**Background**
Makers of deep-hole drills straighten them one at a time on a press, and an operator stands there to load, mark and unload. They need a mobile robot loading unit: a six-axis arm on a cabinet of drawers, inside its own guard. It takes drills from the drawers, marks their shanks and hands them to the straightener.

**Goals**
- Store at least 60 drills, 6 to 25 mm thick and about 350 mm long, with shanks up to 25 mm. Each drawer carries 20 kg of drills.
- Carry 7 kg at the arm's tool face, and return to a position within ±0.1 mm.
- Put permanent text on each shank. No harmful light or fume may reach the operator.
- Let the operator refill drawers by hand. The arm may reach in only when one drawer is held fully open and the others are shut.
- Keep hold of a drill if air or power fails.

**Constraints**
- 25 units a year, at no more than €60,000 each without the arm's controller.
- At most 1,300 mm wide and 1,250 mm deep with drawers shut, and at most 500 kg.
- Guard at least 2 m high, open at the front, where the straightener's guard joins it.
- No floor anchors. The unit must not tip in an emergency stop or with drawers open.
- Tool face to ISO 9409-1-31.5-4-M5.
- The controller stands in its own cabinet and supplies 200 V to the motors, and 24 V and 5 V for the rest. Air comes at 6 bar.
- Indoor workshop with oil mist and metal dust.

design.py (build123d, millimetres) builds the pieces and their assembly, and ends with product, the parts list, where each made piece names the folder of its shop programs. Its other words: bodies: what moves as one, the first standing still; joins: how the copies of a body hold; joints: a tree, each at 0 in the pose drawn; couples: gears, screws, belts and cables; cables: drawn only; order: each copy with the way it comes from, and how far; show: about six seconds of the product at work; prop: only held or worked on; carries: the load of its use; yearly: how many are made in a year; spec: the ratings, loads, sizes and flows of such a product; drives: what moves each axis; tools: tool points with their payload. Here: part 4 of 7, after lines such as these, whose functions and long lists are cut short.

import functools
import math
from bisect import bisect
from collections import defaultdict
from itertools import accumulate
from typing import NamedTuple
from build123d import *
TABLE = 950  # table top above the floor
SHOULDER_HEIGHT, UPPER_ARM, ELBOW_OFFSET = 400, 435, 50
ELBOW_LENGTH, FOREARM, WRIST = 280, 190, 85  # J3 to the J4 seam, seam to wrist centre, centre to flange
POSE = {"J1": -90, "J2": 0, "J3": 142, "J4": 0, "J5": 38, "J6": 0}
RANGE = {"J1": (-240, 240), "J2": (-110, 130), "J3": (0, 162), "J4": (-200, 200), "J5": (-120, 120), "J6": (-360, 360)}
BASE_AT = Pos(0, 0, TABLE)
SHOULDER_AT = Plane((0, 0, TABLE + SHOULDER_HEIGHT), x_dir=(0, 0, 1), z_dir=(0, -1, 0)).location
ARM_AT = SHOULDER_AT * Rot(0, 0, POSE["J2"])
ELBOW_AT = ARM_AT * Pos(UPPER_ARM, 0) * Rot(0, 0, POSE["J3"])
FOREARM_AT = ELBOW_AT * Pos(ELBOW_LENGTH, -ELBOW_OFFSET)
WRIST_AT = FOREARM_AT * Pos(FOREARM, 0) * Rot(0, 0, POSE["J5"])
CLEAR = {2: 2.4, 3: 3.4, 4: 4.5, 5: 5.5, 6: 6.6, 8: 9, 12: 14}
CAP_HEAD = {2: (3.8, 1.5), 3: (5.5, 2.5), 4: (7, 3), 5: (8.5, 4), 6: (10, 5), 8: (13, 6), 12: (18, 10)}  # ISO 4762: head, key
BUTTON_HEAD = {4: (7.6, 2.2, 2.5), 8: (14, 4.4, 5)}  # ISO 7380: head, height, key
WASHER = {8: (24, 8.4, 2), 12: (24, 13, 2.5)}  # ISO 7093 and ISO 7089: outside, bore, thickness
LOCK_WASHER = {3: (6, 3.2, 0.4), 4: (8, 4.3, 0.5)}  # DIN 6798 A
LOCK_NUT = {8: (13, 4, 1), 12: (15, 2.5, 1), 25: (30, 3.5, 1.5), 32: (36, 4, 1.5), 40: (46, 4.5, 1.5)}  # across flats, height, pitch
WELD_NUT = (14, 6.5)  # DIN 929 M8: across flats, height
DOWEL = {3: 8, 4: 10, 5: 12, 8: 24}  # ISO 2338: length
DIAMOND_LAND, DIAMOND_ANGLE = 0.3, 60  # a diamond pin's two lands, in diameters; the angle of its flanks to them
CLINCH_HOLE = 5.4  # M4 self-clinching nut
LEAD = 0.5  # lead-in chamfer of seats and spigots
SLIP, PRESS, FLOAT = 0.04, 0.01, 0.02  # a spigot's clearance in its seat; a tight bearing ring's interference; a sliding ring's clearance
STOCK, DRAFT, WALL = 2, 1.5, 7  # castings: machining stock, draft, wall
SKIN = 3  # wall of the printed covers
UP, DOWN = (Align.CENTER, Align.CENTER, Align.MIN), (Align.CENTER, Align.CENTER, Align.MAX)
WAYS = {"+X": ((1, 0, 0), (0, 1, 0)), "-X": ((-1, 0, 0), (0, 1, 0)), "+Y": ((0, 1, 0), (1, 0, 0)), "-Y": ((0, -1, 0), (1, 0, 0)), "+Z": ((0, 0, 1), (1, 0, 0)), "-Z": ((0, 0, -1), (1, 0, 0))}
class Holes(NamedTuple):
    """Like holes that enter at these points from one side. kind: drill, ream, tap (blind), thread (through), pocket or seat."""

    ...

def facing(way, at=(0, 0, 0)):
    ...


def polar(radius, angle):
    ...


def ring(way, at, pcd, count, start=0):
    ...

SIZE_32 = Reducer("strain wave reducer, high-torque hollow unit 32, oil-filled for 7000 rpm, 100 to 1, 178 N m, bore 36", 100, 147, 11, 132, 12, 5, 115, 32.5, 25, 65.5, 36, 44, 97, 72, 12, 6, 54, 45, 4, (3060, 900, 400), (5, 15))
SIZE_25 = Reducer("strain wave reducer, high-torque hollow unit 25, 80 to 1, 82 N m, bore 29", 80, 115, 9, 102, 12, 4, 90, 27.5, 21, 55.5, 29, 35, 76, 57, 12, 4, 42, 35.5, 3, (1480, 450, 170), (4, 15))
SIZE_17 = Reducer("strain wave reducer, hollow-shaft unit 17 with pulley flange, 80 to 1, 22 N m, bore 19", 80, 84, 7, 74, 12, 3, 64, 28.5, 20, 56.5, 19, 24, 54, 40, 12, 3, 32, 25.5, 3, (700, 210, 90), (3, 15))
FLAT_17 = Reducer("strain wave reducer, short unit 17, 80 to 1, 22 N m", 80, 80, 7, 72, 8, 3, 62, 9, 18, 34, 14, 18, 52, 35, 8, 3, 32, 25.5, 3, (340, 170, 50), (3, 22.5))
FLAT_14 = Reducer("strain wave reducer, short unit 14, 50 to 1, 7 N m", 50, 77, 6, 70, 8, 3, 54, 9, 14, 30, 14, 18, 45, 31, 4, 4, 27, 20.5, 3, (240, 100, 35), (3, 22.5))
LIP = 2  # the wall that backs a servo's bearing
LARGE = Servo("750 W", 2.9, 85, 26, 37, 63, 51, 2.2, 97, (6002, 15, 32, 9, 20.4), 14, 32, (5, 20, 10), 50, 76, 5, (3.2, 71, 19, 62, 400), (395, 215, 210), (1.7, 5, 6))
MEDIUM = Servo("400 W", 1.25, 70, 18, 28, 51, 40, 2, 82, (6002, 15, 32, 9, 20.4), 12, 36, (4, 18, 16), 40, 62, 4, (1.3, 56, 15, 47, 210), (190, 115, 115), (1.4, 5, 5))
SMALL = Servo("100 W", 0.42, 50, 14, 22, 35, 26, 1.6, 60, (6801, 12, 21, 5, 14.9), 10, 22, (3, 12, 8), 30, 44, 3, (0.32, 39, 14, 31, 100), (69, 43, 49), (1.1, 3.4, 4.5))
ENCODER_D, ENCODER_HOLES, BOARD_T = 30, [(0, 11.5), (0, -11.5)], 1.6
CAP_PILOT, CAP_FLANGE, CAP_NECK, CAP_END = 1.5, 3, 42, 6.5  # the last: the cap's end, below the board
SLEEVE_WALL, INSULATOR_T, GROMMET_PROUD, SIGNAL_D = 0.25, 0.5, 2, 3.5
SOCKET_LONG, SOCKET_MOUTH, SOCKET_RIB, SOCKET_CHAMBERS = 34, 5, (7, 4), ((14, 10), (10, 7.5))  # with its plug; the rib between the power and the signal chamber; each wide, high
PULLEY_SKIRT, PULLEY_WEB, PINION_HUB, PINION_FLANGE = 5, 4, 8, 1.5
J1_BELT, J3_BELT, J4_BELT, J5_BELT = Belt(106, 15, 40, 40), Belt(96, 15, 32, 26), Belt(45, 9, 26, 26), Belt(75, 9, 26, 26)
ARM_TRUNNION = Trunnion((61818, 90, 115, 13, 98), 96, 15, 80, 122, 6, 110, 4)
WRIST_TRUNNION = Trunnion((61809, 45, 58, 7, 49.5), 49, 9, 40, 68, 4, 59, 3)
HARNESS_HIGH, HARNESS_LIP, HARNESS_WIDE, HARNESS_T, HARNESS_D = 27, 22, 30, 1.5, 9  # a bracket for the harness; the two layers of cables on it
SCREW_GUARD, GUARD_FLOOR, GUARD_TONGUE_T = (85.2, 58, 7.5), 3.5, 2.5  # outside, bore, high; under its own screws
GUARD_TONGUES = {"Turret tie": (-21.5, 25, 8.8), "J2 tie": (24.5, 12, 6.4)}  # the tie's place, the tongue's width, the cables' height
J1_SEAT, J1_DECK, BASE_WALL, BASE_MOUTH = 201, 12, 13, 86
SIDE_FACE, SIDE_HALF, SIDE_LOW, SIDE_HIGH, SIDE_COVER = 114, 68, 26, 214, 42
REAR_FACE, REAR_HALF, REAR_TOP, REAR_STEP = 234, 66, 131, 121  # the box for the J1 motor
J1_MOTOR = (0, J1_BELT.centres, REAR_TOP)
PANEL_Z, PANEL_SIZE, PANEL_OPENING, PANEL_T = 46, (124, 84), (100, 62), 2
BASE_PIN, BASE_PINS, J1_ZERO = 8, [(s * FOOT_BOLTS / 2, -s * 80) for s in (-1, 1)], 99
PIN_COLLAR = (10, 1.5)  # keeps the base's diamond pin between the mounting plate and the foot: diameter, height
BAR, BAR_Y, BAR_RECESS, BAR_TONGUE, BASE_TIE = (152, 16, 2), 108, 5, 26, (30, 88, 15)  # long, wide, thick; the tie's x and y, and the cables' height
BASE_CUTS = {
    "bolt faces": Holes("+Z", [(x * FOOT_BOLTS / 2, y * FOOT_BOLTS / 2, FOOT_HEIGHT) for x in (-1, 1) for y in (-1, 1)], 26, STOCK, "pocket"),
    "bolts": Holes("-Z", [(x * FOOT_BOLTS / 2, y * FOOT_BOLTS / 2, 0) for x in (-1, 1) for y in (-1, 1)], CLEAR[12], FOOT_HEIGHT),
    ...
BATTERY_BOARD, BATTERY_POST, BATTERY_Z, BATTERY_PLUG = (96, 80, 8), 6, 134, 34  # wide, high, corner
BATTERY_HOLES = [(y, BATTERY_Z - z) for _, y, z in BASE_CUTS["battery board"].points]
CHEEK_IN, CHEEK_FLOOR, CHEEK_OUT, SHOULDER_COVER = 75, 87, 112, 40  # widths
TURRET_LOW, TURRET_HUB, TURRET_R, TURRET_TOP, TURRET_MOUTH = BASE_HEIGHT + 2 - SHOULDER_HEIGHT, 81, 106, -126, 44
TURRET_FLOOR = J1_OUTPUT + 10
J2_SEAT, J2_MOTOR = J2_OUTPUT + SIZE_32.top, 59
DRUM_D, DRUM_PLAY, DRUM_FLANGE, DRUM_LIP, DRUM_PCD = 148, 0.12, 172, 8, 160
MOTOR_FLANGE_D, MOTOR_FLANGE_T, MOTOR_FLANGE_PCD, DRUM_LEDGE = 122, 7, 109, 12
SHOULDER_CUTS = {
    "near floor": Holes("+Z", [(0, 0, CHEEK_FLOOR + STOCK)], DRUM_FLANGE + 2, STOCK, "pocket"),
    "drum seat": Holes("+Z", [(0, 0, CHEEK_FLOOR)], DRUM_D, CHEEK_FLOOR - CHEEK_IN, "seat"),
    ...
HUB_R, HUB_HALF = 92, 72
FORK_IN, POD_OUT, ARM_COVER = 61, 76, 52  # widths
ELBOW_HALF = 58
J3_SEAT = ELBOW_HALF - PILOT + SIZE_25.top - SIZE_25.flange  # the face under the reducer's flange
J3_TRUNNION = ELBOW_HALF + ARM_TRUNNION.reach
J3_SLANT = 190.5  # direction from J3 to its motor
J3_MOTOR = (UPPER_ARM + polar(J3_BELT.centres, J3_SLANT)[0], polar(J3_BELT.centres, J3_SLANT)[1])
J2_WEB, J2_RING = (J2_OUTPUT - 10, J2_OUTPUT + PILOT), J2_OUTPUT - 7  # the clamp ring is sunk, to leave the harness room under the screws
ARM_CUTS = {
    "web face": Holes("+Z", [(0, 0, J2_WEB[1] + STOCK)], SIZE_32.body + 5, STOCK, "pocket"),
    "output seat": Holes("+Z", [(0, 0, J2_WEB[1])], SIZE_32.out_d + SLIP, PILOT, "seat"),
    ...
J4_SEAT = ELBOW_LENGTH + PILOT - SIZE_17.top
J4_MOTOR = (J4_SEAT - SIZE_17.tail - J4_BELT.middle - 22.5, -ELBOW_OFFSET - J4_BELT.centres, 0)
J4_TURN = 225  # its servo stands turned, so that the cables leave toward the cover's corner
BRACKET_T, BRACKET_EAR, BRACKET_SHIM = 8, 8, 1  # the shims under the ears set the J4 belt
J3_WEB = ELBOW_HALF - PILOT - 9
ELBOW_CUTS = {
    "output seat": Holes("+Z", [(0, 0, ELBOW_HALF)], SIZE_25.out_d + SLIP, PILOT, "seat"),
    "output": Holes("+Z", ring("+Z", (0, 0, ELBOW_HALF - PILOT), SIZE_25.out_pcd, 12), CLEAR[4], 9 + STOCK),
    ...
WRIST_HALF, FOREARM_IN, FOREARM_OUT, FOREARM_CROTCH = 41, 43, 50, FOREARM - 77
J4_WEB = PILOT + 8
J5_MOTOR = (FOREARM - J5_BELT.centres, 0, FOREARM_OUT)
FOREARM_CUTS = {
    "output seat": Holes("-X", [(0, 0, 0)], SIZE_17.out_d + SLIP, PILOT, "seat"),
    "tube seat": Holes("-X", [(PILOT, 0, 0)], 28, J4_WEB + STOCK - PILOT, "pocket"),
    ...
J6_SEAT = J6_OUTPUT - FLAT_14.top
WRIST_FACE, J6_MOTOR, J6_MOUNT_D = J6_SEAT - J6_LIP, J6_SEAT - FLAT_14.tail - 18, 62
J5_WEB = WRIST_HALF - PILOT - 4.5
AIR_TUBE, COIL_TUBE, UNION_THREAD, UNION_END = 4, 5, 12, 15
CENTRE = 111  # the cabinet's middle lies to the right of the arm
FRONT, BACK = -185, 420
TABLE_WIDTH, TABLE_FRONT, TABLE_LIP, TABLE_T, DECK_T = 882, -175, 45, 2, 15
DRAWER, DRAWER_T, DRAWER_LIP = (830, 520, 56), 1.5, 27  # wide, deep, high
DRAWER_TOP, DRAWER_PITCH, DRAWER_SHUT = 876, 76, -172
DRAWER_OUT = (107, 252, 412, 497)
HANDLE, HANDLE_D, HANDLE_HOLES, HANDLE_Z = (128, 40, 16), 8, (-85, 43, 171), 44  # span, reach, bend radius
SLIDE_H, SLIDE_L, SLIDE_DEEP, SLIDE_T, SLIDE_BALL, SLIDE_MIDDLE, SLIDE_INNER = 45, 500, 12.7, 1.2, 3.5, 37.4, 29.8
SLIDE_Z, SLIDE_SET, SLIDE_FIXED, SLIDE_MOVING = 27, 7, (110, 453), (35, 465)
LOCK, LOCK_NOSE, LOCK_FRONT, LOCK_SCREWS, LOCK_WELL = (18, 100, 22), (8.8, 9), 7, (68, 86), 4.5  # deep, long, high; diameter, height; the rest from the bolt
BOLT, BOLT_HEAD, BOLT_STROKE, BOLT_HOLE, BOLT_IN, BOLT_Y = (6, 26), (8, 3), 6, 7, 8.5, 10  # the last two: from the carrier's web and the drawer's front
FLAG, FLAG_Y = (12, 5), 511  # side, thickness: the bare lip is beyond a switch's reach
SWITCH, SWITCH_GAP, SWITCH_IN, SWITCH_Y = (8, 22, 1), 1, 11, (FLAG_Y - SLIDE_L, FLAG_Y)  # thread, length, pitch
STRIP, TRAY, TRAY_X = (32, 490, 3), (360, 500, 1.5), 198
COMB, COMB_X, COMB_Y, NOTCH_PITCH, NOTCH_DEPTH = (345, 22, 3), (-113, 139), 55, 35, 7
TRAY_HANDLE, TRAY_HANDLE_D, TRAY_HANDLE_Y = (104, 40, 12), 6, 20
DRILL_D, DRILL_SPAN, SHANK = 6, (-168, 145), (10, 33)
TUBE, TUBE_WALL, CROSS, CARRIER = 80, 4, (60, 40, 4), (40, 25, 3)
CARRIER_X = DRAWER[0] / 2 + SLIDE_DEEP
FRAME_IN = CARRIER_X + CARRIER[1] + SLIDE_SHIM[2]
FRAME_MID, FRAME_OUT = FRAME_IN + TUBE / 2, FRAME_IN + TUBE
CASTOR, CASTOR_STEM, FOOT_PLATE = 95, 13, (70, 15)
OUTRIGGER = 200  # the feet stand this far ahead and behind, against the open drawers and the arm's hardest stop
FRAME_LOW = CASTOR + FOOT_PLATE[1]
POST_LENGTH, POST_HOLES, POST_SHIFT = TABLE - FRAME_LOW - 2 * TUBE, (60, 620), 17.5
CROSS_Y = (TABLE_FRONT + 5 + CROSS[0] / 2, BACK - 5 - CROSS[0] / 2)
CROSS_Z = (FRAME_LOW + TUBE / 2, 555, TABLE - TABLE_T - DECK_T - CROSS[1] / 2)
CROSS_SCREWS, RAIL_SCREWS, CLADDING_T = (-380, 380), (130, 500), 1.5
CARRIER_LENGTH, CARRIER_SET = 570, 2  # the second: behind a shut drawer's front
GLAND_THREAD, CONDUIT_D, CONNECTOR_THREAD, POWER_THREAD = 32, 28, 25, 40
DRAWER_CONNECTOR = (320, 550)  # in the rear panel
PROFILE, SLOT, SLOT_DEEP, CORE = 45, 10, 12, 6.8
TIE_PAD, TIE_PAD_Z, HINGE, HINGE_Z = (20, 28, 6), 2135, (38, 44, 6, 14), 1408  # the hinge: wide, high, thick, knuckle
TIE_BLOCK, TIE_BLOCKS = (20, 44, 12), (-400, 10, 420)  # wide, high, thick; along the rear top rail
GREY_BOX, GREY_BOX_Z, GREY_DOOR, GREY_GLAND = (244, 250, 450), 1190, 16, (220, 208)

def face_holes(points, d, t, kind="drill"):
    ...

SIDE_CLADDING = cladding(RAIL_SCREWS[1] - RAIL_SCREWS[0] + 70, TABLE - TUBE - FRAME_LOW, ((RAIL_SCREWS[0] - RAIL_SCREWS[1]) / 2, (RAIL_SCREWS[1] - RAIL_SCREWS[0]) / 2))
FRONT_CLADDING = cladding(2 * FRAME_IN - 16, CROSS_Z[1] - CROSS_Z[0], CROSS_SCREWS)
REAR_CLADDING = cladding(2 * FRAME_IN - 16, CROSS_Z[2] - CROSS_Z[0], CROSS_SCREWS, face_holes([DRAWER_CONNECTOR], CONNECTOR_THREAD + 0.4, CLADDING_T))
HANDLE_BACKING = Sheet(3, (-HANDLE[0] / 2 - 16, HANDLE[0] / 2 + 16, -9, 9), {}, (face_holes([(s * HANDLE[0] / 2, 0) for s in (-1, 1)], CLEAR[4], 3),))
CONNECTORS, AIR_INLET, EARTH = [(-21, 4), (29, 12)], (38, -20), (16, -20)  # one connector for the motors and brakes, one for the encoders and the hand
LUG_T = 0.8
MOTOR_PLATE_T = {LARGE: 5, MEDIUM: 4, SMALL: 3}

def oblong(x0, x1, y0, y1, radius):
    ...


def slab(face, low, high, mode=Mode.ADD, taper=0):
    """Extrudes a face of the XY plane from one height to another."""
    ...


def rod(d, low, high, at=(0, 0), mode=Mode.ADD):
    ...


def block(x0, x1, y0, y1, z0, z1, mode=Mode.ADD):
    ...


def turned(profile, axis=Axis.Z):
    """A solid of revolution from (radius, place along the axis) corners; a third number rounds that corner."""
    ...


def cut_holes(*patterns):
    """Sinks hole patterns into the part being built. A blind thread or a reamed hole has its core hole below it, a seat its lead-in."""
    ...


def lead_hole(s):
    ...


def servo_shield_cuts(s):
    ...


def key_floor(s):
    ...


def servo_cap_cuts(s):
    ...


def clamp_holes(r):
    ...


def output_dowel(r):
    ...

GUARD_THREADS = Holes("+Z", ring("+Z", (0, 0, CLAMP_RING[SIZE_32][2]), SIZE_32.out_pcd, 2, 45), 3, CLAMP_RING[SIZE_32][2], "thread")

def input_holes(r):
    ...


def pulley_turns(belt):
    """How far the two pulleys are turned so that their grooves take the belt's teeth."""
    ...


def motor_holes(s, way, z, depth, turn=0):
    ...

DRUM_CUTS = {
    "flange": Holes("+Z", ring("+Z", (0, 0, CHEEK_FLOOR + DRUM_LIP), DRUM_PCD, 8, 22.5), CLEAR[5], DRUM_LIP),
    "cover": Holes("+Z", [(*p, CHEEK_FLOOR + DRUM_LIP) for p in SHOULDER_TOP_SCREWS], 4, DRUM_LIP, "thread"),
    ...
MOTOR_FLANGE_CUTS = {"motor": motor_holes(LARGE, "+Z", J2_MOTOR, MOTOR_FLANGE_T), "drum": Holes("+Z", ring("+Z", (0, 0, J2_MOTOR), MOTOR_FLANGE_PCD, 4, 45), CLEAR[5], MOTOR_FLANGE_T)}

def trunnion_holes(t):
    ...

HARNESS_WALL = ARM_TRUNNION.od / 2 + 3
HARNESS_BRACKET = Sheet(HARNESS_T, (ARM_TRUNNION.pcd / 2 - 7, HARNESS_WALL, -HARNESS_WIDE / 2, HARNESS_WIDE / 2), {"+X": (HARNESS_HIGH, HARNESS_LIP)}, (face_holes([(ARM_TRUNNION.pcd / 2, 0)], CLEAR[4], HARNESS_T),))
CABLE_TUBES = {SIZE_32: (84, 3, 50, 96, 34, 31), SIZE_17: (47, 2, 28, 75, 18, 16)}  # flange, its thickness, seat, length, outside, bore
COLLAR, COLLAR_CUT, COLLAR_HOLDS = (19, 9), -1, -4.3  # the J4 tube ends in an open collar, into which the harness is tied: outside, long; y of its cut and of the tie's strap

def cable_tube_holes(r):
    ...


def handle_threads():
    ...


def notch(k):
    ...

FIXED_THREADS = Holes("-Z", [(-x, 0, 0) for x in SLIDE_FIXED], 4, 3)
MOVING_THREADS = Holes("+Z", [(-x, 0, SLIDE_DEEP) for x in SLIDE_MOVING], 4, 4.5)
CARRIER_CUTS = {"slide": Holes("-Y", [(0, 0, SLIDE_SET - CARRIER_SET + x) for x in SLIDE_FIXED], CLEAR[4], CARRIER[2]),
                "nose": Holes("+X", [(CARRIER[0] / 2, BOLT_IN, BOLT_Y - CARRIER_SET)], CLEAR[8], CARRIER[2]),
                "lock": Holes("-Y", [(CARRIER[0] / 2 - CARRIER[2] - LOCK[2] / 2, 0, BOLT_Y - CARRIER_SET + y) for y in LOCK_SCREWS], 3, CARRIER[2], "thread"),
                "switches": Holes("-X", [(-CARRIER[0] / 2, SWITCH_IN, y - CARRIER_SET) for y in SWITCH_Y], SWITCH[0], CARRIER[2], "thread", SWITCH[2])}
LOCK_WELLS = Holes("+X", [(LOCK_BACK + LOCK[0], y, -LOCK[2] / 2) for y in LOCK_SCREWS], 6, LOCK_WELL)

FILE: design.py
def make_grey_door():
    """It opens outward, away from the guard"""
    wide, deep, high = GREY_BOX
    with BuildPart() as door:
        block(0, wide, deep - GREY_DOOR, deep, 0, high)
        fillet(door.edges().filter_by(Axis.Y), 5)
        block(1.5, wide - 1.5, 0, deep - 1.5, 3, high - 3, Mode.SUBTRACT)
        for z in (high * 0.21, high * 0.81):  # locks and hinges
            add(facing("+Y", (wide - 26, deep, z)) * turned([(0, 0), (12, 0), (11, 8), (6, 8), (6, 3), (0, 3)]))
            rod(8, z - 20, z + 20, (-3, deep - GREY_DOOR + 4))
    return door.part


def make_hinge():
    """The fixed half of a lift-off hinge; its door belongs to the straightener's guard."""
    wide, high, thick, knuckle = HINGE
    at = (-PROFILE / 2 - knuckle / 2, knuckle / 2)
    with BuildPart() as leaf:
        block(-wide / 2, wide / 2, 0, thick, -high / 2, high / 2)
        block(at[0], 0, 0, thick, -high / 2, 0)
        rod(knuckle, -high / 2, 0, at)
        rod(knuckle / 2, 0, high / 2, at)
        cut_holes(Holes("+Y", [(0, thick, 0)], CLEAR[8], thick))
    return leaf.part


def make_tie_pad():
    wide, high, thick = TIE_PAD
    with BuildPart() as pad:
        slab(oblong(-wide / 2, wide / 2, -high / 2, high / 2, 2), 0, thick)
        block(-wide, wide, -3, 3, 2, 4, Mode.SUBTRACT)
    return pad.part


def make_conduit_tie():
    with BuildPart() as tie:
        rod(CONDUIT_D + 3, -4, 4)
        block(CONDUIT_D / 2, CONDUIT_D / 2 + 8, -4, 4, -5, 5)
        rod(CONDUIT_D, -5, 5, mode=Mode.SUBTRACT)
    return tie.part


def make_tie_block():
    wide, high, thick = TIE_BLOCK
    with BuildPart() as holder:
        slab(oblong(-wide / 2, wide / 2, -high / 2, high / 2, 3), 0, thick)
        with Locations(*[(0, s * (high / 2 - 8), thick / 2) for s in (-1, 1)]):  # ways for the ties
            Box(wide, 6, 3, mode=Mode.SUBTRACT)
        cut_holes(Holes("+Z", [(0, 0, thick)], 14.5, thick - 3), face_holes([(0, 0)], CLEAR[8], thick))
    return holder.part


def make_slot_nut():
    with BuildPart() as nut:
        with BuildSketch(Plane.XZ):
            Polygon((-4.8, -1), (-4.8, -4), (-9.5, -4), (-9.5, -6.5), (-5, -11), (5, -11), (9.5, -6.5), (9.5, -4), (4.8, -4), (4.8, -1), align=None)
        extrude(amount=10, both=True)
        rod(8, -11, 0, mode=Mode.SUBTRACT)
    return nut.part


# ================================================================ standard parts
def hex_socket(key, top, depth):
    extrude(Face(Wire.make_polygon([(*polar(key / math.sqrt(3), 60 * k), top) for k in range(6)])), depth, dir=(0, 0, -1), mode=Mode.SUBTRACT)


def make_cap_screw(d, length):
    head, key = CAP_HEAD[d]
    with BuildPart() as screw:
        rod(d, -length, 0)
        rod(head, 0, d)
        hex_socket(key, d, 0.55 * d)
    return screw.part


def make_button_screw(d, length):
    head, high, key = BUTTON_HEAD[d]
    with BuildPart() as screw:
        add(turned([(0, -length), (d / 2, -length), (d / 2, 0), (head / 2, 0), (head / 2, 0.2 * high), (0.4 * head, 0.65 * high), (0.25 * head, high), (0, high)]))
        hex_socket(key, high, 0.6 * high)
    return screw.part


def make_set_screw():
    with BuildPart() as screw:
        rod(4, -6, 0)
        hex_socket(2, 0, 2)
    return screw.part


def make_ring(od, bore, high):
    with BuildPart() as part:
        rod(od, 0, high)
        if bore:
            rod(bore, 0, high, mode=Mode.SUBTRACT)
    return part.part


def make_diamond_pin(d):
    """A round shank and a relieved head, whose two lands look along y: it locates that way, and is free along x."""
    half, r, land = DOWEL[d] / 2, (d - FLOAT) / 2, DIAMOND_LAND * d
    with BuildPart() as pin:
        add(turned([(0, half), (r, half), (r, 2 * half - LEAD), (r - LEAD, 2 * half), (0, 2 * half)]))
        with BuildSketch(Plane.XY.offset(half)):
            slope = math.tan(math.radians(DIAMOND_ANGLE))
            tip = math.sqrt(r**2 - land**2 / 4) + slope * land / 2
            Polygon((tip / slope, 0), (0, tip), (-tip / slope, 0), (0, -tip), align=None)
        extrude(amount=half, mode=Mode.INTERSECT)
        rod(d, 0, half)
        if d == BASE_PIN:
            rod(PIN_COLLAR[0], half - TABLE_T / 2, half - TABLE_T / 2 + PIN_COLLAR[1])
    return pin.part


def raceway(bearing, play):
    """The groove in which the balls run, as corners from the bottom up."""
    _, bore, _, wide, inner = bearing
    r, deep = inner / 2 + play, (inner - bore) / 6
    return [(r, 0.25 * wide + play), (r - deep, 0.4 * wide + play), (r - deep, 0.6 * wide - play), (r, 0.75 * wide - play)]


def make_inner_ring(bearing):
    _, bore, _, wide, inner = bearing
    return turned([(bore / 2, 0), (inner / 2, 0), *raceway(bearing, 0), (inner / 2, wide), (bore / 2, wide)])


def make_outer_ring(bearing):
    _, bore, od, wide, inner = bearing
    seal, rim = inner / 2 + 0.1, od / 2 - (inner - bore) / 2
    return turned([(seal, 0.3), (rim, 0.3), (rim, 0), (od / 2, 0), (od / 2, wide), (rim, wide), (rim, wide - 0.3), (seal, wide - 0.3), *raceway(bearing, 0.1)[::-1]])


def make_blanking_plug():
    catch = -WALL - 1  # its ramp takes up the scatter of the cast wall
    with BuildPart() as plug:
        add(turned([(0, 0), (23.5, 0), (23.5, catch - 3), (24.4, catch - 3), (25.7, catch - 0.4), (25.7, catch), (24.9, -WALL), (24.9, 0), (27, 0), (26.5, 1.5), (0, 1.5)]))
        with Locations((0, 0, -1)), PolarLocations(24.5, 8):
            Box(5, 3, 11, align=DOWN, mode=Mode.SUBTRACT)
    return plug.part


def make_earth_lug(d):
    """A ring terminal whose barrel is bent up, 2 d from the screw."""
    with BuildPart() as lug:
        rod(2 * d, 0, LUG_T)
        block(-d / 2, d / 2, 0, 2 * d, 0, LUG_T)
        rod(d + 0.4, 0, 2 * d + 1, (0, 2 * d))
        rod(d - 1.5, 3, 2 * d + 1, (0, 2 * d), Mode.SUBTRACT)
        rod(LOCK_WASHER[d][1], 0, LUG_T, mode=Mode.SUBTRACT)
    return lug.part


def make_weld_nut():
    with BuildPart() as nut:
        with BuildSketch():
            RegularPolygon(WELD_NUT[0] / 2, 6, major_radius=False)
            Circle(8 / 2, mode=Mode.SUBTRACT)
        extrude(amount=WELD_NUT[1])
    return nut.part


def make_clinch_nut():
    return turned([(2, -0.9), (CLINCH_HOLE / 2, -0.9), (CLINCH_HOLE / 2, 0), (3.95, 0), (3.95, 2), (2, 2)])


# ================================================================ copies, in the order of assembly
PLACES, BODIES, PIECES, SOCKETS = defaultdict(list), defaultdict(list, frame=[]), {}, {}
ORDER, JOINS, JOINTS, COUPLES, DRIVES = [], [], [], [], []
FLIP = Rot(180, 0, 0)


def point(frame, at=(0, 0, 0)):
    return [round(v, 4) for v in (frame * Pos(*at)).position]


def heading(frame, way=(0, 0, 1)):
    way = Vector(WAYS[way][0] if isinstance(way, str) else way).normalized()
    return [round(v, 6) for v in (frame * Pos(way)).position - frame.position]


def copy(piece, body, place):
    PLACES[piece].append(place)
    BODIES[body].append(f"{piece}-{len(PLACES[piece])}")
    return BODIES[body][-1]


def put(steps, names, frame=None, way="+Z", travel=60):
    """One step: these copies go in together, from that side of the frame."""
    names = [names] if isinstance(names, str) else list(names)
    steps.append({"put": names, **({"from": heading(frame, way), "travel": travel} if frame is not None else {})})
    return names[0]


def fit(steps, piece, body, place, way="+Z", travel=60):
    """A copy that comes in along one of its own axes; the first of a group has no way."""
    return put(steps, copy(piece, body, place), place if way else None, way, travel)


def aside(name, steps):
    ORDER.append({"group": name, "steps": steps})
    return "@" + name


def screws(steps, body, frame, holes, d, length, lift=0, head="Cap", clear=3, washer=False):
    """Screws into a hole pattern, their heads or washers lift above its mouth."""
    piece = f"{head} screw M{d}x{length}"
    if washer:
        put(steps, [copy(f"Washer M{d}", body, frame * facing(holes.way, p) * Pos(0, 0, lift)) for p in holes.points], frame, holes.way, 5)
        lift += WASHER[d][2]
    PIECES[piece] = {"bought": f"ISO4762 M{d}x{length} 12.9" if head == "Cap" else f"ISO7380 M{d}x{length}"}
    put(steps, [copy(piece, body, frame * facing(holes.way, p) * Pos(0, 0, lift)) for p in holes.points], frame, holes.way, length + clear)


def join(how, first, *others):
    JOINS.extend([first, other, how] for other in others)


def hinge(name, on, moves, frame, **more):
    JOINTS.append({"name": name, "type": "hinge", "on": on, "moves": moves, "at": point(frame), "axis": heading(frame), **more})


def bearing(steps, size, fixed, turning, place, way):
    rings = [copy(f"Bearing {size[0]} outer ring", fixed, place), copy(f"Bearing {size[0]} inner ring", turning, place)]
    put(steps, rings, place, way, 60)
    return rings


def earth(steps, body, place, d, length, head="Cap"):
    """A ring terminal on a toothed washer, under a screw of its own."""
    fit(steps, f"Lock washer M{d}", body, place, "+Z", 10)
    fit(steps, f"Earth lug M{d}", body, place * Pos(0, 0, LOCK_WASHER[d][2]), "+Z", 10)
    screws(steps, body, place, face_holes([(0, 0)], d, 0), d, length, LOCK_WASHER[d][2] + LUG_T, head)


def clinch(steps, sheet, frame, holes):
    """Self-clinching nuts, pressed in from behind."""
    for at in holes.points:
        join("press", sheet, fit(steps, "Clinch nut", "frame", frame * facing(holes.way, at) * Pos(0, 0, -holes.depth) * FLIP, "+Z", 5))


def dowels(steps, body, holder, frame, holes, deep, diamond=False):
    """Pins pressed this deep into their holes. diamond: the last is relieved toward the frame's axis, where a pilot or the other pin fixes the distance."""
    size, pins = f"{holes.d}x{DOWEL[holes.d]}", []
    for p in holes.points:
        place = frame * facing(holes.way, p) * Pos(0, 0, -deep)
        if diamond and p == holes.points[-1]:
            piece, place = f"Diamond pin {size}", place * Rot(0, 0, math.degrees(math.atan2(p[1], p[0])))
            PIECES[piece] = {"bought": f"diamond locating pin {size}{' with collar' * (holes.d == BASE_PIN)}, hardened and ground, shank m6, head f6", "material": "steel", "grams": round(holes.d**2 * DOWEL[holes.d] * 0.005, 1)}
        else:
            piece = f"Dowel pin {size}"
            PIECES[piece] = {"bought": f"ISO2338 {size}"}
        pins.append(copy(piece, body, place))
    put(steps, pins, frame, holes.way, deep + 8)
    join("press", holder, *pins)


def servo_earth(s, place):
    return place * facing("-Z", (0, s.tie, s.cap_seat - CAP_FLANGE)) * Rot(0, 0, -90)


def servo(axis, s, link, place, spin=0):
    """Builds one servo aside. Gives its steps, still open for what it is mounted on, and its stator and rotor."""
    rotor, turned_at, steps = f"{axis} rotor", place * Rot(0, 0, spin), []
    shaft = fit(steps, f"{s.name} shaft", rotor, turned_at, None)
    magnets = fit(steps, f"{s.name} rotor", rotor, turned_at, "-Z", 70)
    front = bearing(steps, s.bearing, link, rotor, place * Pos(0, 0, -s.front), "+Z")
    rear = bearing(steps, s.bearing, link, rotor, place * Pos(0, 0, s.rear - s.bearing[3]), "-Z")
    join("glue", shaft, magnets, fit(steps, "Encoder magnet", rotor, turned_at * Pos(0, 0, s.shaft_end), "-Z", 10))
    join("press", shaft, front[1], rear[1], fit(steps, f"{s.name} key", rotor, turned_at, "+X", 10))
    rotor_group, steps = aside(f"{axis} rotor set", steps), []

    shield = fit(steps, f"{s.name} shield", link, place, None)
    join("glue", shield, fit(steps, f"{s.name} rear insulator", link, place * Pos(0, 0, s.case_end + LIP), "+Z", 10))
    join("glue", shield, fit(steps, "Short lead sleeve" if s == SMALL else "Long lead sleeve", link, place * Pos(lead_hole(s), 0, s.shield_end), "-Z", 15))
    fit(steps, f"Wave washer {s.bearing[0]}", link, place * Pos(0, 0, s.shield_end + LIP), "+Z", 20)
    shield_group, steps = aside(f"{axis} shield set", steps), []

    cap = fit(steps, f"{s.name} cap", link, place, None)
    fit(steps, "Encoder board", link, place * Pos(0, 0, s.board - BOARD_T), "+Z", 40)
    screws(steps, link, place, servo_cap_cuts(s)["board"], 2, 5, BOARD_T, clear=30)
    join("glue", cap, fit(steps, f"{s.name} grommet", link, place, "+Z", 15))
    cap_group, steps = aside(f"{axis} cap set", steps), []

    housing = fit(steps, "J6 housing" if axis == "J6" else f"{s.name} housing", link, place, None)
    insulator = fit(steps, f"{s.name} front insulator", link, place * Pos(0, 0, -s.front - INSULATOR_T), "-Z", 60)
    stator = put(steps, [copy(f"{s.name} stator", link, place), copy(f"{s.name} windings", link, place)], place, "-Z", 60)
    put(steps, rotor_group, place, "-Z", 100)
    join("glue", housing, insulator, stator, front[0])  # the front bearing slides in on retaining compound, so no force passes its balls
    put(steps, shield_group, place, "-Z", 40)
    brake = [copy(f"{s.name} brake", link, place), copy(f"{s.name} brake disc", rotor, turned_at)]
    put(steps, brake, place, "-Z", 30)
    join("glue", shaft, brake[1])
    screws(steps, link, place, servo_shield_cuts(s)["brake"], 3, 20 if s == SMALL else 25, s.brake[2])
    put(steps, cap_group, place, "-Z", 40)
    screws(steps, link, place, servo_shield_cuts(s)["ties"], 3, 16 if s == SMALL else 20, CAP_FLANGE)
    earth(steps, link, servo_earth(s, place), 3, 10)
    hinge(rotor, link, rotor, place)
    return steps, [stator, magnets]


def reducer(steps, label, r, fixed, output, input_body, place, spin=0, turn=0):
    """spin, turn: how far its input and its output stand turned."""
    parts = [copy(f"{label} housing", fixed, place), copy(f"{label} output", output, place * Rot(0, 0, turn)), copy(f"{label} input", input_body, place * Rot(0, 0, spin))]
    put(steps, parts)
    hole = output_dowel(r)
    dowels(steps, output, parts[1], place * Rot(0, 0, turn), hole, hole.depth, diamond=True)
    return parts


def clamp_output(label, r, body, place, length):
    fit(ORDER, f"{label} clamp ring", body, place, "+Z", 50)
    screws(ORDER, body, place, clamp_holes(r), r.out_screw, length)


def screw_guard(body, place):
    """On the clamp ring that lies at this place."""
    guard = fit(ORDER, "Screw guard", body, place * Pos(0, 0, GUARD_THREADS.depth), "+Z", 50)
    screws(ORDER, body, place, GUARD_THREADS, 3, 6, GUARD_FLOOR)
    return guard


def tie(piece, body, place, holder):
    ORDER.append({"put": [copy(piece, body, place)], "in_place": "tied"})
    join("tie", *ORDER[-1]["put"], holder)


HARNESS_TIE = Pos(HARNESS_WALL + HARNESS_LIP / 2, 0, HARNESS_HIGH)


def servo_socket(axis, body, frame, holes, turn=0, k=0):
    """A servo's socket and its two plugs lie under a cover, where fingers reach them."""
    place = frame * facing(holes.way, holes.points[k]) * Rot(0, 0, turn)
    SOCKETS[axis] = body, place
    pieces = ("Wrist socket", "Power plug", "Signal plug") if body == "forearm" else ("Servo socket", "Servo plug", "Encoder plug")
    put(ORDER, [copy(piece, body, place) for piece in pieces], place, "+Z", 15)
    screws(ORDER, body, place, face_holes([(0, 0)], 3, SOCKET_RIB[1]), 3, 10)


def axis_drive(axis, on, moves, frame, motor, rated, peak, speed):
    hinge(axis, on, moves, frame, range=[end - POSE[axis] for end in RANGE[axis]])
    DRIVES.append({"joint": axis, "by": motor, "rated": rated, "peak": peak, "speed": speed, "brake": True})


def gear_down(axis, follower, r, parts, joint_frame, follower_frame):
    sense = round(Vector(heading(joint_frame)).dot(Vector(heading(follower_frame))))
    COUPLES.append({"follows": follower, "drive": axis, "ratio": -r.ratio * sense, "between": [parts[2], parts[1]], "unit": True})


def belt_stage(axis, label, r, s, belt, link, driven, reducer_at, toward, turn=0):
    """A reducer with its pulley, built aside. toward: the motor's direction, seen on the input end."""
    end, (wheel_turn, pinion_turn), steps = reducer_at * Pos(0, 0, -r.tail) * FLIP, pulley_turns(belt), []
    parts = reducer(steps, label, r, link, driven, f"{axis} input", reducer_at, -toward - wheel_turn, turn)
    wheel = fit(steps, f"{axis} pulley", f"{axis} input", end * Rot(0, 0, toward + wheel_turn), "+Z", 20)
    screws(steps, f"{axis} input", end * Rot(0, 0, toward + wheel_turn), input_holes(r), r.in_screw, 8)
    hinge(f"{axis} input", link, f"{axis} input", end)
    plane = end * Rot(0, 0, toward) * Pos(0, 0, belt.middle)
    return aside(f"{axis} reducer set", steps), parts, wheel, plane, end


def belted_servo(axis, s, belt, link, place, plane, wheel, mount, thick, length, teeth=0):
    """A servo on its plate, with its pulley, which stands turned by so many teeth; place and plane may look in opposite directions."""
    pinion_at = plane * Pos(belt.centres, 0) * Rot(0, 0, pulley_turns(belt)[1] + teeth * 360 / belt.pinion)
    if Vector(heading(place)).dot(Vector(heading(plane))) < 0:
        pinion_at *= FLIP
    pinion_at *= Pos(0, 0, -PINION_HUB - PINION_FLANGE - 1 - belt.width / 2)
    key = Vector(heading(place.inverse() * pinion_at, "+X"))
    steps, motor = servo(axis, s, link, place, math.degrees(math.atan2(key.Y, key.X)))
    fit(steps, mount[0], link, mount[1], "+Z", 45)
    screws(steps, link, place, motor_holes(s, "+Z", thick, thick), s.screw, length)
    pinion = fit(steps, f"{s.name} pulley", f"{axis} rotor", pinion_at, "+Z", 35)
    fit(steps, "Set screw", f"{axis} rotor", pinion_at * facing("+X", (key_floor(s) + s.key[0] + 6, 0, PINION_HUB / 2)), "+Z", 10)
    loop = copy(f"{axis} belt", link, plane)
    COUPLES.append({"follows": f"{axis} rotor", "drive": f"{axis} input", "between": [pinion, wheel], "belt": loop})
    return aside(f"{axis} servo", steps), motor, {"put": [loop], "in_place": "wound"}


def inline_drive(axis, label, r, s, link, driven, reducer_at, motor_at, mount, thick):
    """A reducer with its coupling, built aside, and a servo on its mount."""
    end, steps = reducer_at * Pos(0, 0, -r.tail) * FLIP, []
    spin = round(math.degrees(math.atan2(*reversed(heading(end.inverse() * motor_at, "+X")[:2]))))
    parts = reducer(steps, label, r, link, driven, f"{axis} rotor", reducer_at, -spin)
    fit(steps, f"{axis} coupling", f"{axis} rotor", end * Rot(0, 0, spin), "+Z", 20)
    screws(steps, f"{axis} rotor", end * Rot(0, 0, spin), input_holes(r), r.in_screw, 8)
    group = aside(f"{axis} reducer set", steps)
    steps, motor = servo(axis, s, link, motor_at)
    put(steps, copy(mount[0], link, mount[1]), motor_at, "+Z", 80)
    screws(steps, link, motor_at, motor_holes(s, "+Z", thick, thick), s.screw, 16 if s == LARGE else 10)
    return group, steps, parts, motor


def trunnion(size, label, body, place):
    fit(ORDER, label, body, place, "-Z", 40)
    holes = trunnion_holes(size)
    if size == ARM_TRUNNION:  # one of its screws also holds the bracket to which the harness is tied
        at = place * Pos(0, 0, -size.flange) * Rot(0, 180, 0)
        bracket = fit(ORDER, "Harness bracket", body, at, "+Z", 10)
        screws(ORDER, body, at, HARNESS_BRACKET.holes[0], size.screw, 16)
        tie("Harness tie", body, at * HARNESS_TIE, bracket)
        holes = holes._replace(points=sorted(holes.points)[1:])
    screws(ORDER, body, place, holes, size.screw, 16 if size == ARM_TRUNNION else 10)


def cover(piece, body, frame, holes, length, place=None, travel=70):
    name = put(ORDER, copy(piece, body, place or frame), frame, holes.way, travel)
    screws(ORDER, body, frame, holes, holes.d, length, 4)
    return name


def gland(steps, piece, thread, place, wall):
    fit(steps, piece, "frame", place, "+Z", 90)
    fit(steps, f"Lock nut M{thread}", "frame", place * Pos(0, 0, -wall - LOCK_NUT[thread][1]), "-Z", 16)


def standing(x, y, z, normal, along):
    return Plane((x, y, z), x_dir=along, z_dir=normal).location


WORLD = Location()
SIDES = (-1, 1)

# ---------------------------------------------------------------- welded frame
low_rails = [copy("Foot rail", "frame", standing(CENTRE + s * FRAME_MID, FRONT - OUTRIGGER, FRAME_LOW + TUBE / 2, (0, 1, 0), (1, 0, 0))) for s in SIDES]
top_rails = [copy("Side rail", "frame", standing(CENTRE + s * FRAME_MID, FRONT, TABLE - TUBE / 2, (0, 1, 0), (1, 0, 0))) for s in SIDES]
posts, carriers = [[], []], []
POSTS_Y, FEET_Y = ((FRONT - ahead + TUBE / 2, BACK + ahead - TUBE / 2) for ahead in (0, OUTRIGGER))
for s, pair in zip(SIDES, posts):
    for y, turn in zip(POSTS_Y, (0, 90 * s)):
        at, steps = Pos(CENTRE + s * FRAME_MID, y, FRAME_LOW + TUBE) * Rot(0, 0, turn), []
        pair.append(fit(steps, "Frame post", "frame", at, None))
        for z, end in zip(POST_HOLES, ("-Z", "+Z")):  # for the guard's screws
            nut = copy("Weld nut", "frame", at * facing("-X" if s > 0 else "+X", (s * (TUBE / 2 - TUBE_WALL), -POST_SHIFT, z)))
            join("weld", pair[-1], put(steps, nut, at, end, 80))
        aside(pair[-1], steps)
cross = {(rear, level): copy("Cross rail", "frame", standing(CENTRE - FRAME_IN, CROSS_Y[rear], CROSS_Z[level], (1, 0, 0), (0, 1 if rear else -1, 0))) for rear, level in ((0, 0), (1, 0), (0, 1), (0, 2), (1, 2))}
put(ORDER, low_rails[0])
put(ORDER, [cross[0, 0], cross[1, 0]], WORLD, "+X")
put(ORDER, low_rails[1], WORLD, "+X")
for post in posts[0] + posts[1]:
    put(ORDER, "@" + post, WORLD)
put(ORDER, top_rails, WORLD)
put(ORDER, [cross[0, 1], cross[0, 2]], WORLD, "-Y", 100)
put(ORDER, cross[1, 2], WORLD, "+Y", 100)
for s, low, top, pair in zip(SIDES, low_rails, top_rails, posts):  # MAG fillet welds
    join("weld", low, *pair, cross[0, 0], cross[1, 0])
    join("weld", top, *pair, cross[0, 2], cross[1, 2])
    join("weld", pair[0], cross[0, 1])
    for k in range(len(DRAWER_OUT)):
        z = DRAWER_TOP - DRAWER[2] - k * DRAWER_PITCH + SLIDE_Z
        carriers.append(standing(CENTRE + s * CARRIER_X, DRAWER_SHUT + CARRIER_SET, z, (0, 1, 0), (0, 0, s)))
        shims = [fit(ORDER, "Slide shim", "frame", standing(CENTRE + s * FRAME_IN, y, z, (-s, 0, 0), (0, 0, 1)), "+Z", 10) for y in POSTS_Y]
        JOINS.extend([shim, post, "weld"] for shim, post in zip(shims, pair))
        join("weld", fit(ORDER, "Slide carrier", "frame", carriers[-1], "-Y"), *shims)
    for y in FEET_Y:
        join("weld", low, fit(ORDER, "Foot plate", "frame", Pos(CENTRE + s * FRAME_MID, y, CASTOR), "-Z"))
deck = fit(ORDER, "Mounting plate", "frame", Pos(0, 0, TABLE - TABLE_T - DECK_T))
join("weld", deck, cross[0, 2], cross[1, 2])
for s, low, top in zip(SIDES, low_rails, top_rails):
    for y in FEET_Y:
        fit(ORDER, "Castor", "frame", Pos(CENTRE + s * FRAME_MID, y, 0) * Rot(0, 0, 180 * (y > 0)), "-Z", 20)
    for way, y in (("-Y", FRONT - OUTRIGGER), ("+Y", BACK + OUTRIGGER)):
        join("press", low, fit(ORDER, "Tube plug", "frame", facing(way, (CENTRE + s * FRAME_MID, y, FRAME_LOW + TUBE / 2)), "+Z", 25))
    join("press", top, fit(ORDER, "Tube plug" if s > 0 else "Grey tube plug", "frame", facing("-Y", (CENTRE + s * FRAME_MID, FRONT, TABLE - TUBE / 2)), "+Z", 25))

# ---------------------------------------------------------------- drawers
PICKED, LIFT = (2, -1, 0), 60  # the drill that the arm takes: drawer, tray, place; and how far it lifts it
UNDER_FLAG, switches, locks = DRAWER[2] - DRAWER_T - FLAG[1], [], []
for k, (left, right, out) in enumerate(zip(carriers, carriers[len(DRAWER_OUT):], DRAWER_OUT), 1):
    for at in CARRIER_CUTS["switches"].points:
        switches.append(left * facing("-X", at) * Pos(0, 0, UNDER_FLAG - SLIDE_Z - CARRIER[0] / 2 - SWITCH_GAP - SWITCH[1]))
        fit(ORDER, "Drawer switch", "frame", switches[-1], "-Z", 6)
        fit(ORDER, "Lock nut M8", "frame", left * facing("-X", at) * Pos(0, 0, -CARRIER[2] - LOCK_NUT[8][1]), "-Z", SWITCH[1] - 4)
    seat, bolt = right * facing("+X", CARRIER_CUTS["nose"].points[0]) * Pos(0, 0, -CARRIER[2]), f"lock {k}"
    unit = [copy("Drawer lock", "frame", seat), copy("Lock bolt", bolt, seat)]
    ORDER.append({"put": unit, "path": [[0, 0, -LOCK_NOSE[1] - 1], [0, -LOCK[1] - 20, 0]]})
    screws(ORDER, "frame", seat, LOCK_WELLS, 3, 16, -LOCK_WELL)
    right_out = {f"{joint} {k}": (SLIDE_L - out) / 2 for joint in ("drawer", "left slide", "right slide")}
    JOINTS.append({"name": bolt, "type": "slide", "on": "frame", "moves": bolt, "at": point(seat), "axis": [0, 0, 1], "range": [0, BOLT_STROKE], "after": right_out})
    DRIVES.append({"joint": bolt, "by": unit, "rated": 6, "peak": 6, "speed": 100})
    locks.append(seat)
for k, out in enumerate(DRAWER_OUT):
    drawer, middles = f"drawer {k + 1}", [f"{side} slide {k + 1}" for side in ("left", "right")]
    shut = Pos(CENTRE, DRAWER_SHUT, DRAWER_TOP - DRAWER[2] - k * DRAWER_PITCH)
    here = shut * Pos(0, -out, 0)
    trays = []
    for s in SIDES:
        tray_at, steps = here * Pos(s * TRAY_X, (DRAWER[1] - TRAY[1]) / 2, DRAWER_T), []
        tray = fit(steps, "Tray", drawer, tray_at, None)
        combs = [copy("Comb", drawer, tray_at * standing(x - COMB[2] / 2, COMB_Y, TRAY[2], (1, 0, 0), (0, 1, 0))) for x in COMB_X]
        handles = [copy("Tray handle", drawer, tray_at * Pos(0, y, TRAY[2])) for y in (TRAY_HANDLE_Y, TRAY[1] - TRAY_HANDLE_Y)]
        put(steps, combs + handles, WORLD)
        join("weld", tray, *combs, *handles)  # TIG tacks
        rest = TRAY[2] + COMB[1] - NOTCH_DEPTH + DRILL_D / math.sqrt(2)
        for n in range(4):
            at, picked = tray_at * facing("+X", (0, COMB_Y + notch(n), rest)), (k, s, n) == PICKED
            drill = put(steps, copy("Drill", "work" if picked else drawer, at), WORLD)
            if picked:
                PICK_AT, PICK_SHIFT = at.position, out - SLIDE_L
            else:
                join("rests", drill, *combs)
        trays.append((tray, aside(f"tray {k + 1}{'ab'[s > 0]}", steps)))
    steps = []
    pan = fit(steps, "Drawer", drawer, here, None)
    strips = [copy("Tray guide", drawer, here * Pos(x, (DRAWER[1] - STRIP[1]) / 2, DRAWER_T)) for x in (-2 * TRAY_X, 0, 2 * TRAY_X)]
    put(steps, strips, WORLD)
    join("weld", pan, *strips)  # spot welds
    join("weld", pan, fit(steps, "Drawer flag", drawer, here * Pos(-CARRIER_X - SWITCH_IN, FLAG_Y, UNDER_FLAG), "-Z", 10))
    handle_at = here * facing("-Y", (HANDLE_HOLES[k % 2] + HANDLE[0] / 2, 0, HANDLE_Z))
    fit(steps, "Drawer handle", drawer, handle_at)
    fit(steps, "Handle backing", drawer, handle_at * Pos(0, 0, -DRAWER_T - HANDLE_BACKING.t), "-Z", 10)
    screws(steps, drawer, handle_at, handle_threads(), 4, 12, DRAWER_T + HANDLE_BACKING.t, "Button")
    rails_at = [shut * standing(s * CARRIER_X, SLIDE_SET, SLIDE_Z, (-s, 0, 0), (0, -1, 0)) for s in SIDES]
    for at, middle in zip(rails_at, middles):
        put(steps, [copy("Fixed rail", "frame", at), copy("Middle rail", middle, at * Pos(out / 2, 0, 0)), copy("Moving rail", drawer, at * Pos(out, 0, 0))], at, "-Z")
        screws(steps, drawer, at * Pos(out, 0, 0), MOVING_THREADS, 4, 6, DRAWER_T, "Button")
    for tray, group in trays:
        put(steps, group, WORLD, travel=70)
        join("rests", tray, pan)
    put(ORDER, aside(drawer, steps), WORLD, "-Y", 600)
    for at in rails_at:
        screws(ORDER, "frame", at, FIXED_THREADS, 4, 6, CARRIER[2], "Button")
    for name, carrier, at in ((middles[0], "frame", rails_at[0]), (middles[1], "frame", rails_at[1]), (drawer, middles[0], rails_at[0])):
        JOINTS.append({"name": name, "type": "slide", "on": carrier, "moves": name, "at": point(at, (out / 2 - 100, 0, SLIDE_DEEP / 2)), "axis": [0, -1, 0], "range": [-out / 2, (SLIDE_L - out) / 2], "holds_by": "hand"})
JOINTS.append({"name": "work", "type": "slide", "on": f"drawer {PICKED[0] + 1}", "moves": "work", "at": list(PICK_AT), "axis": [0, 0, 1], "range": [0, 300], "loose": True})

# ---------------------------------------------------------------- cladding and table
for piece, sheet, place in [("Side panel", SIDE_CLADDING, standing(CENTRE + s * FRAME_OUT, FRONT + sum(RAIL_SCREWS) / 2, CROSS_Z[0], (s, 0, 0), (0, s, 0))) for s in SIDES] + [
        ("Front panel", FRONT_CLADDING, standing(CENTRE, CROSS_Y[0] - CROSS[0] / 2, CROSS_Z[0], (0, -1, 0), (1, 0, 0))),
        ("Rear panel", REAR_CLADDING, standing(CENTRE, CROSS_Y[1] + CROSS[0] / 2, CROSS_Z[0], (0, 1, 0), (-1, 0, 0)))]:
    steps = []
    panel = fit(steps, piece, "frame", place, None)
    if sheet == REAR_CLADDING:
        DRAWER_CONNECTOR_AT = place * Pos(*DRAWER_CONNECTOR, CLADDING_T)
        gland(steps, "Drawer connector", CONNECTOR_THREAD, DRAWER_CONNECTOR_AT, CLADDING_T)
        panel = aside("rear panel", steps)
    put(ORDER, panel, place, travel=30)
    screws(ORDER, "frame", place, sheet.holes[0], 4, 6, 0, "Button")
dowels(ORDER, "frame", deck, BASE_AT, face_holes(BASE_PINS, BASE_PIN, -TABLE_T), (DOWEL[BASE_PIN] - TABLE_T) / 2, diamond=True)
fit(ORDER, "Table top", "frame", Pos(0, 0, TABLE) * FLIP, "-Z")

# ---------------------------------------------------------------- base and J1
J1_AT = BASE_AT * Pos(0, 0, J1_SEAT)
J1_MOTOR_AT = BASE_AT * Pos(J1_MOTOR) * Rot(0, 0, -90)
steps = []  # the drive goes into the base on the bench, while it is open below
fit(steps, "Base", "frame", BASE_AT, None)
group, parts, wheel, plane, end = belt_stage("J1", "Size 32 reducer", SIZE_32, LARGE, J1_BELT, "frame", "shoulder", J1_AT, -90, turn=180)
put(steps, group, J1_AT, travel=100)
screws(steps, "frame", BASE_AT, BASE_CUTS["reducer"], 5, 20, SIZE_32.flange)
group, motor, loop = belted_servo("J1", LARGE, J1_BELT, "frame", J1_MOTOR_AT, plane, wheel, ("J1 motor plate", BASE_AT * Pos(J1_MOTOR)), MOTOR_PLATE_T[LARGE], 14)
put(steps, group, J1_AT, travel=200)
steps.append(loop)
screws(steps, "frame", BASE_AT, BASE_CUTS["motor plate"], 5, 14, MOTOR_PLATE_T[LARGE])
bar = fit(steps, "Harness bar", "frame", BASE_AT * Pos(0, 0, BAR_RECESS - BAR[2]), "-Z", 10)
screws(steps, "frame", BASE_AT, BASE_CUTS["harness bar"], 4, 10, BAR[2], "Button")
put(ORDER, aside("base", steps), BASE_AT, travel=30)
tie("Base tie", "frame", BASE_AT * Pos(*BASE_TIE[:2], BAR_RECESS) * Rot(0, 0, 90), bar)
screws(ORDER, "frame", BASE_AT, BASE_CUTS["bolt faces"], 12, 40, -STOCK, washer=True)
axis_drive("J1", "frame", "shoulder", J1_AT, motor, 165, 430, 288)
gear_down("J1", "J1 input", SIZE_32, parts, J1_AT, end)
cover("Belt hood", "frame", BASE_AT, BASE_CUTS["hood"], 12, travel=110)

PANEL_AT, steps = BASE_AT * facing("+Y", (0, REAR_FACE, PANEL_Z)), []
panel = fit(steps, "Connector panel", "frame", PANEL_AT, None)
for piece, thread, at in zip(("Power connector", "Signal connector"), (POWER_THREAD, CONNECTOR_THREAD), CONNECTORS):
    gland(steps, piece, thread, PANEL_AT * Pos(*at, PANEL_T), PANEL_T)
INLET_AT, EARTH_AT = PANEL_AT * Pos(*AIR_INLET, PANEL_T), PANEL_AT * Pos(*EARTH) * Rot(0, 180, 0)
gland(steps, "Air union", UNION_THREAD, INLET_AT, PANEL_T)
clinch(steps, panel, EARTH_AT, Holes("+Z", [(0, 0, 0)], CLINCH_HOLE, PANEL_T))
earth(steps, "frame", EARTH_AT, 4, 6, "Button")
put(ORDER, aside("connector panel", steps), PANEL_AT, travel=30)
screws(ORDER, "frame", BASE_AT, BASE_CUTS["panel"], 4, 10, PANEL_T, "Button")
servo_socket("J1", "frame", BASE_AT, BASE_CUTS["socket"])
BATTERY_AT = BASE_AT * facing("-X", (-SIDE_FACE, 0, BATTERY_Z))
put(ORDER, [copy("Board spacer", "frame", BATTERY_AT * Pos(*at)) for at in BATTERY_HOLES], BATTERY_AT, travel=10)

fit(ORDER, "Battery board", "frame", BATTERY_AT * Pos(0, 0, BATTERY_POST), "+Z", 10)
screws(ORDER, "frame", BASE_AT, BASE_CUTS["battery board"], 3, 14, BATTERY_POST + BOARD_T)
cover("Battery cover", "frame", BASE_AT, BASE_CUTS["side cover"], 12)

# ---------------------------------------------------------------- shoulder and J2
fit(ORDER, "Shoulder", "shoulder", SHOULDER_AT, "+X", 20)
tube_at = SHOULDER_AT * facing("+X", (TURRET_FLOOR, 0, 0))
fit(ORDER, "J1 cable tube", "shoulder", tube_at, "+Z", 140)
ring_at = tube_at * Pos(0, 0, CABLE_TUBES[SIZE_32][1])
clamp_output("Size 32", SIZE_32, "shoulder", ring_at, 25)
guard, GUARD_AT = screw_guard("shoulder", ring_at), ring_at * Pos(0, 0, GUARD_THREADS.depth + SCREW_GUARD[2])
for piece, (y, _, _) in GUARD_TONGUES.items():
    tie(piece, "shoulder", GUARD_AT * Pos(0, y) * Rot(0, 0, 90), guard)
screws(ORDER, "shoulder", SHOULDER_AT, SHOULDER_CUTS["turret screws"], 5, 8, clear=20)  # they close the threads for a shipping bracket
fit(ORDER, "Turret lid", "shoulder", SHOULDER_AT * facing("+X", (TURRET_TOP, 0, 0)), "+Z", 20)
screws(ORDER, "shoulder", SHOULDER_AT, SHOULDER_CUTS["lid"], 3, 8, SKIN)


def link_with_bearing(piece, body, frame, size, holder, half, inside=()):
    """A link with the far bearing pressed in, slid between the cheeks that carry it. inside: steps that come before the bearing."""
    steps = []
    link = fit(steps, piece, body, frame, None)
    steps += inside
    join("press", link, bearing(steps, size.bearing, body, holder, frame * Pos(0, 0, -half), "-Z")[0])
    return aside(f"{body} set", steps)


group = link_with_bearing("Upper arm", "upper arm", ARM_AT, ARM_TRUNNION, "shoulder", HUB_HALF)
put(ORDER, group, SHOULDER_AT, "+X", 200)
J2_AT = SHOULDER_AT * Pos(0, 0, J2_SEAT) * FLIP
J2_MOTOR_AT = SHOULDER_AT * Pos(0, 0, J2_MOTOR) * Rot(0, 180, 0) * Rot(0, 0, 90)
group, steps, parts, motor = inline_drive("J2", "Size 32 reducer", SIZE_32, LARGE, "shoulder", "upper arm", J2_AT, J2_MOTOR_AT, ("J2 motor flange", SHOULDER_AT), MOTOR_FLANGE_T)
mounted, steps = aside("J2 servo", steps), []
fit(steps, "Drive drum", "shoulder", SHOULDER_AT, None)
put(steps, group, SHOULDER_AT, "-Z", 70)
screws(steps, "shoulder", SHOULDER_AT, DRUM_CUTS["reducer"], 5, 20, SIZE_32.flange)
put(ORDER, aside("J2 drive", steps), SHOULDER_AT, travel=160)
screws(ORDER, "shoulder", SHOULDER_AT, SHOULDER_CUTS["drum"], 5, 20, DRUM_LIP)
ring_at = ARM_AT * facing("-Z", (0, 0, J2_RING))
clamp_output("Size 32", SIZE_32, "upper arm", ring_at, 18)
screw_guard("upper arm", ring_at)
screws(ORDER, "upper arm", ARM_AT, ARM_CUTS["side screw"], 5, 8, clear=20)
trunnion(ARM_TRUNNION, "Arm trunnion", "shoulder", SHOULDER_AT * Pos(0, 0, -CHEEK_FLOOR))
put(ORDER, mounted, SHOULDER_AT, travel=90)
screws(ORDER, "shoulder", SHOULDER_AT, MOTOR_FLANGE_CUTS["drum"], 5, 16, clear=70)
servo_socket("J2", "shoulder", SHOULDER_AT, DRUM_CUTS["socket"], 90)
axis_drive("J2", "shoulder", "upper arm", SHOULDER_AT, motor, 178, 430, 321)
gear_down("J2", "J2 rotor", SIZE_32, parts, SHOULDER_AT, J2_MOTOR_AT)

# ---------------------------------------------------------------- elbow and J3
ELBOW_BRACKET_AT = ELBOW_AT * facing("-Z", (*ELBOW_CUTS["harness"].points[0][:2], J3_WEB)) * Rot(0, 0, 90) * Pos(-ARM_TRUNNION.pcd / 2, 0)
bracket = copy("Harness bracket", "elbow", ELBOW_BRACKET_AT)
steps = [{"put": [bracket], "path": [[v * far for v in heading(ELBOW_BRACKET_AT, way)] for way, far in (("+Z", 4), ("-X", 50), ("+Z", 110))]}]
screws(steps, "elbow", ELBOW_BRACKET_AT, HARNESS_BRACKET.holes[0], 4, 10)
group = link_with_bearing("Elbow", "elbow", ELBOW_AT, ARM_TRUNNION, "upper arm", ELBOW_HALF, steps)
put(ORDER, group, ARM_AT, (1, 0.6, 0), 250)
J3_AT = ARM_AT * Pos(UPPER_ARM, 0, J3_SEAT + SIZE_25.flange) * FLIP
J3_MOTOR_AT = ARM_AT * Pos(*J3_MOTOR, POD_OUT) * Rot(0, 0, 180)
group, parts, wheel, plane, end = belt_stage("J3", "Size 25 reducer", SIZE_25, MEDIUM, J3_BELT, "upper arm", "elbow", J3_AT, J3_SLANT, -POSE["J3"])
put(ORDER, group, ARM_AT, travel=40)
screws(ORDER, "upper arm", ARM_AT, ARM_CUTS["reducer"], 4, 16, SIZE_25.flange)
clamp_output("Size 25", SIZE_25, "elbow", ELBOW_AT * facing("-Z", (0, 0, J3_WEB)), 16)
tie("Harness tie", "elbow", ELBOW_BRACKET_AT * HARNESS_TIE, bracket)
trunnion(ARM_TRUNNION, "Arm trunnion", "upper arm", ARM_AT * Pos(UPPER_ARM, 0, -J3_TRUNNION))
group, motor, loop = belted_servo("J3", MEDIUM, J3_BELT, "upper arm", J3_MOTOR_AT, plane, wheel, ("J3 motor plate", ARM_AT * Pos(*J3_MOTOR, POD_OUT)), MOTOR_PLATE_T[MEDIUM], 12)
put(ORDER, group, ARM_AT, travel=100)
ORDER.append(loop)
screws(ORDER, "upper arm", ARM_AT, ARM_CUTS["motor plate"], 4, 12, MOTOR_PLATE_T[MEDIUM])
servo_socket("J3", "upper arm", ARM_AT, ARM_CUTS["socket"], -90)
axis_drive("J3", "upper arm", "elbow", ELBOW_AT, motor, 82, 178, 360)
gear_down("J3", "J3 input", SIZE_25, parts, ELBOW_AT, end)

# ---------------------------------------------------------------- forearm and J4
J4_AT = ELBOW_AT * facing("+X", (J4_SEAT, -ELBOW_OFFSET, 0))
BRACKET_AT = ELBOW_AT * facing("+X", J4_MOTOR)
J4_MOTOR_AT = BRACKET_AT * Rot(0, 0, J4_TURN)
group, parts, wheel, plane, end = belt_stage("J4", "Size 17 reducer", SIZE_17, SMALL, J4_BELT, "elbow", "forearm", J4_AT, 180)
put(ORDER, group, J4_AT, travel=70)
screws(ORDER, "elbow", ELBOW_AT, ELBOW_CUTS["reducer"], 3, 12, SIZE_17.flange)
group, motor, loop = belted_servo("J4", SMALL, J4_BELT, "elbow", J4_MOTOR_AT, plane, wheel, ("J4 motor bracket", BRACKET_AT), BRACKET_T, 14, 3)
put(ORDER, [copy("Belt shim", "elbow", ELBOW_AT * facing("-Y", at)) for at in ELBOW_CUTS["bracket"].points], ELBOW_AT, "-Y", 10)
put(ORDER, group, ELBOW_AT, "-Y", 60)
ORDER.append(loop)
screws(ORDER, "elbow", ELBOW_AT, ELBOW_CUTS["bracket"], 4, 16, BRACKET_SHIM + BRACKET_EAR)
servo_socket("J4", "elbow", ELBOW_AT, ELBOW_CUTS["socket"], -90)
axis_drive("J4", "elbow", "forearm", J4_AT, motor, 22, 43, 337)
gear_down("J4", "J4 input", SIZE_17, parts, J4_AT, end)
forearm = fit(ORDER, "Forearm", "forearm", FOREARM_AT, "+X", 20)
tube_at = FOREARM_AT * facing("+X", (J4_WEB, 0, 0))
tube = fit(ORDER, "J4 cable tube", "forearm", tube_at, "+Z", 200)
screws(ORDER, "forearm", tube_at, cable_tube_holes(SIZE_17), 3, 14)
tie("Forearm tie", "forearm", tube_at * Pos(0, 0, CABLE_TUBES[SIZE_17][1] + COLLAR[1] / 2), tube)
join("snap", fit(ORDER, "Blanking plug", "forearm", FOREARM_AT * facing("+X", (FOREARM_CROTCH, 0, 0)), "+Z", 15), forearm)

# ---------------------------------------------------------------- wrist, J5 and J6
group = link_with_bearing("Wrist", "wrist", WRIST_AT, WRIST_TRUNNION, "forearm", WRIST_HALF)
put(ORDER, group, FOREARM_AT, "+X", 110)
J5_AT = FOREARM_AT * Pos(FOREARM, 0, FOREARM_OUT + FLAT_17.flange) * FLIP
J5_MOTOR_AT = FOREARM_AT * Pos(J5_MOTOR)
group, parts, wheel, plane, end = belt_stage("J5", "Flat 17 reducer", FLAT_17, SMALL, J5_BELT, "forearm", "wrist", J5_AT, 180, -POSE["J5"])
put(ORDER, group, FOREARM_AT, travel=30)
screws(ORDER, "forearm", FOREARM_AT, FOREARM_CUTS["reducer"], 3, 14, FLAT_17.flange)
screws(ORDER, "wrist", WRIST_AT, Holes("-Z", ring("-Z", (0, 0, J5_WEB), FLAT_17.out_pcd, 8), 3, 0), 3, 8)
trunnion(WRIST_TRUNNION, "Wrist trunnion", "forearm", FOREARM_AT * Pos(FOREARM, 0, -FOREARM_OUT))
group, motor, loop = belted_servo("J5", SMALL, J5_BELT, "forearm", J5_MOTOR_AT, plane, wheel, ("J5 motor plate", FOREARM_AT * Pos(J5_MOTOR)), MOTOR_PLATE_T[SMALL], 8)
put(ORDER, group, FOREARM_AT, travel=80)
ORDER.append(loop)
screws(ORDER, "forearm", FOREARM_AT, FOREARM_CUTS["motor plate"], 3, 8, MOTOR_PLATE_T[SMALL])
servo_socket("J5", "forearm", FOREARM_AT, FOREARM_CUTS["sockets"])
axis_drive("J5", "forearm", "wrist", WRIST_AT, motor, 22, 43, 450)
gear_down("J5", "J5 input", FLAT_17, parts, WRIST_AT, end)

J6_AT = WRIST_AT * facing("+X", (J6_SEAT, 0, 0))
J6_MOTOR_AT = WRIST_AT * facing("+X", (J6_MOTOR, 0, 0)) * Rot(0, 0, -90)
group, steps, parts, motor = inline_drive("J6", "Flat 14 reducer", FLAT_14, SMALL, "wrist", "tool", J6_AT, J6_MOTOR_AT, ("Wrist mount", WRIST_AT * facing("+X")), 5)
put(steps, group, J6_MOTOR_AT, "+Z", 70)
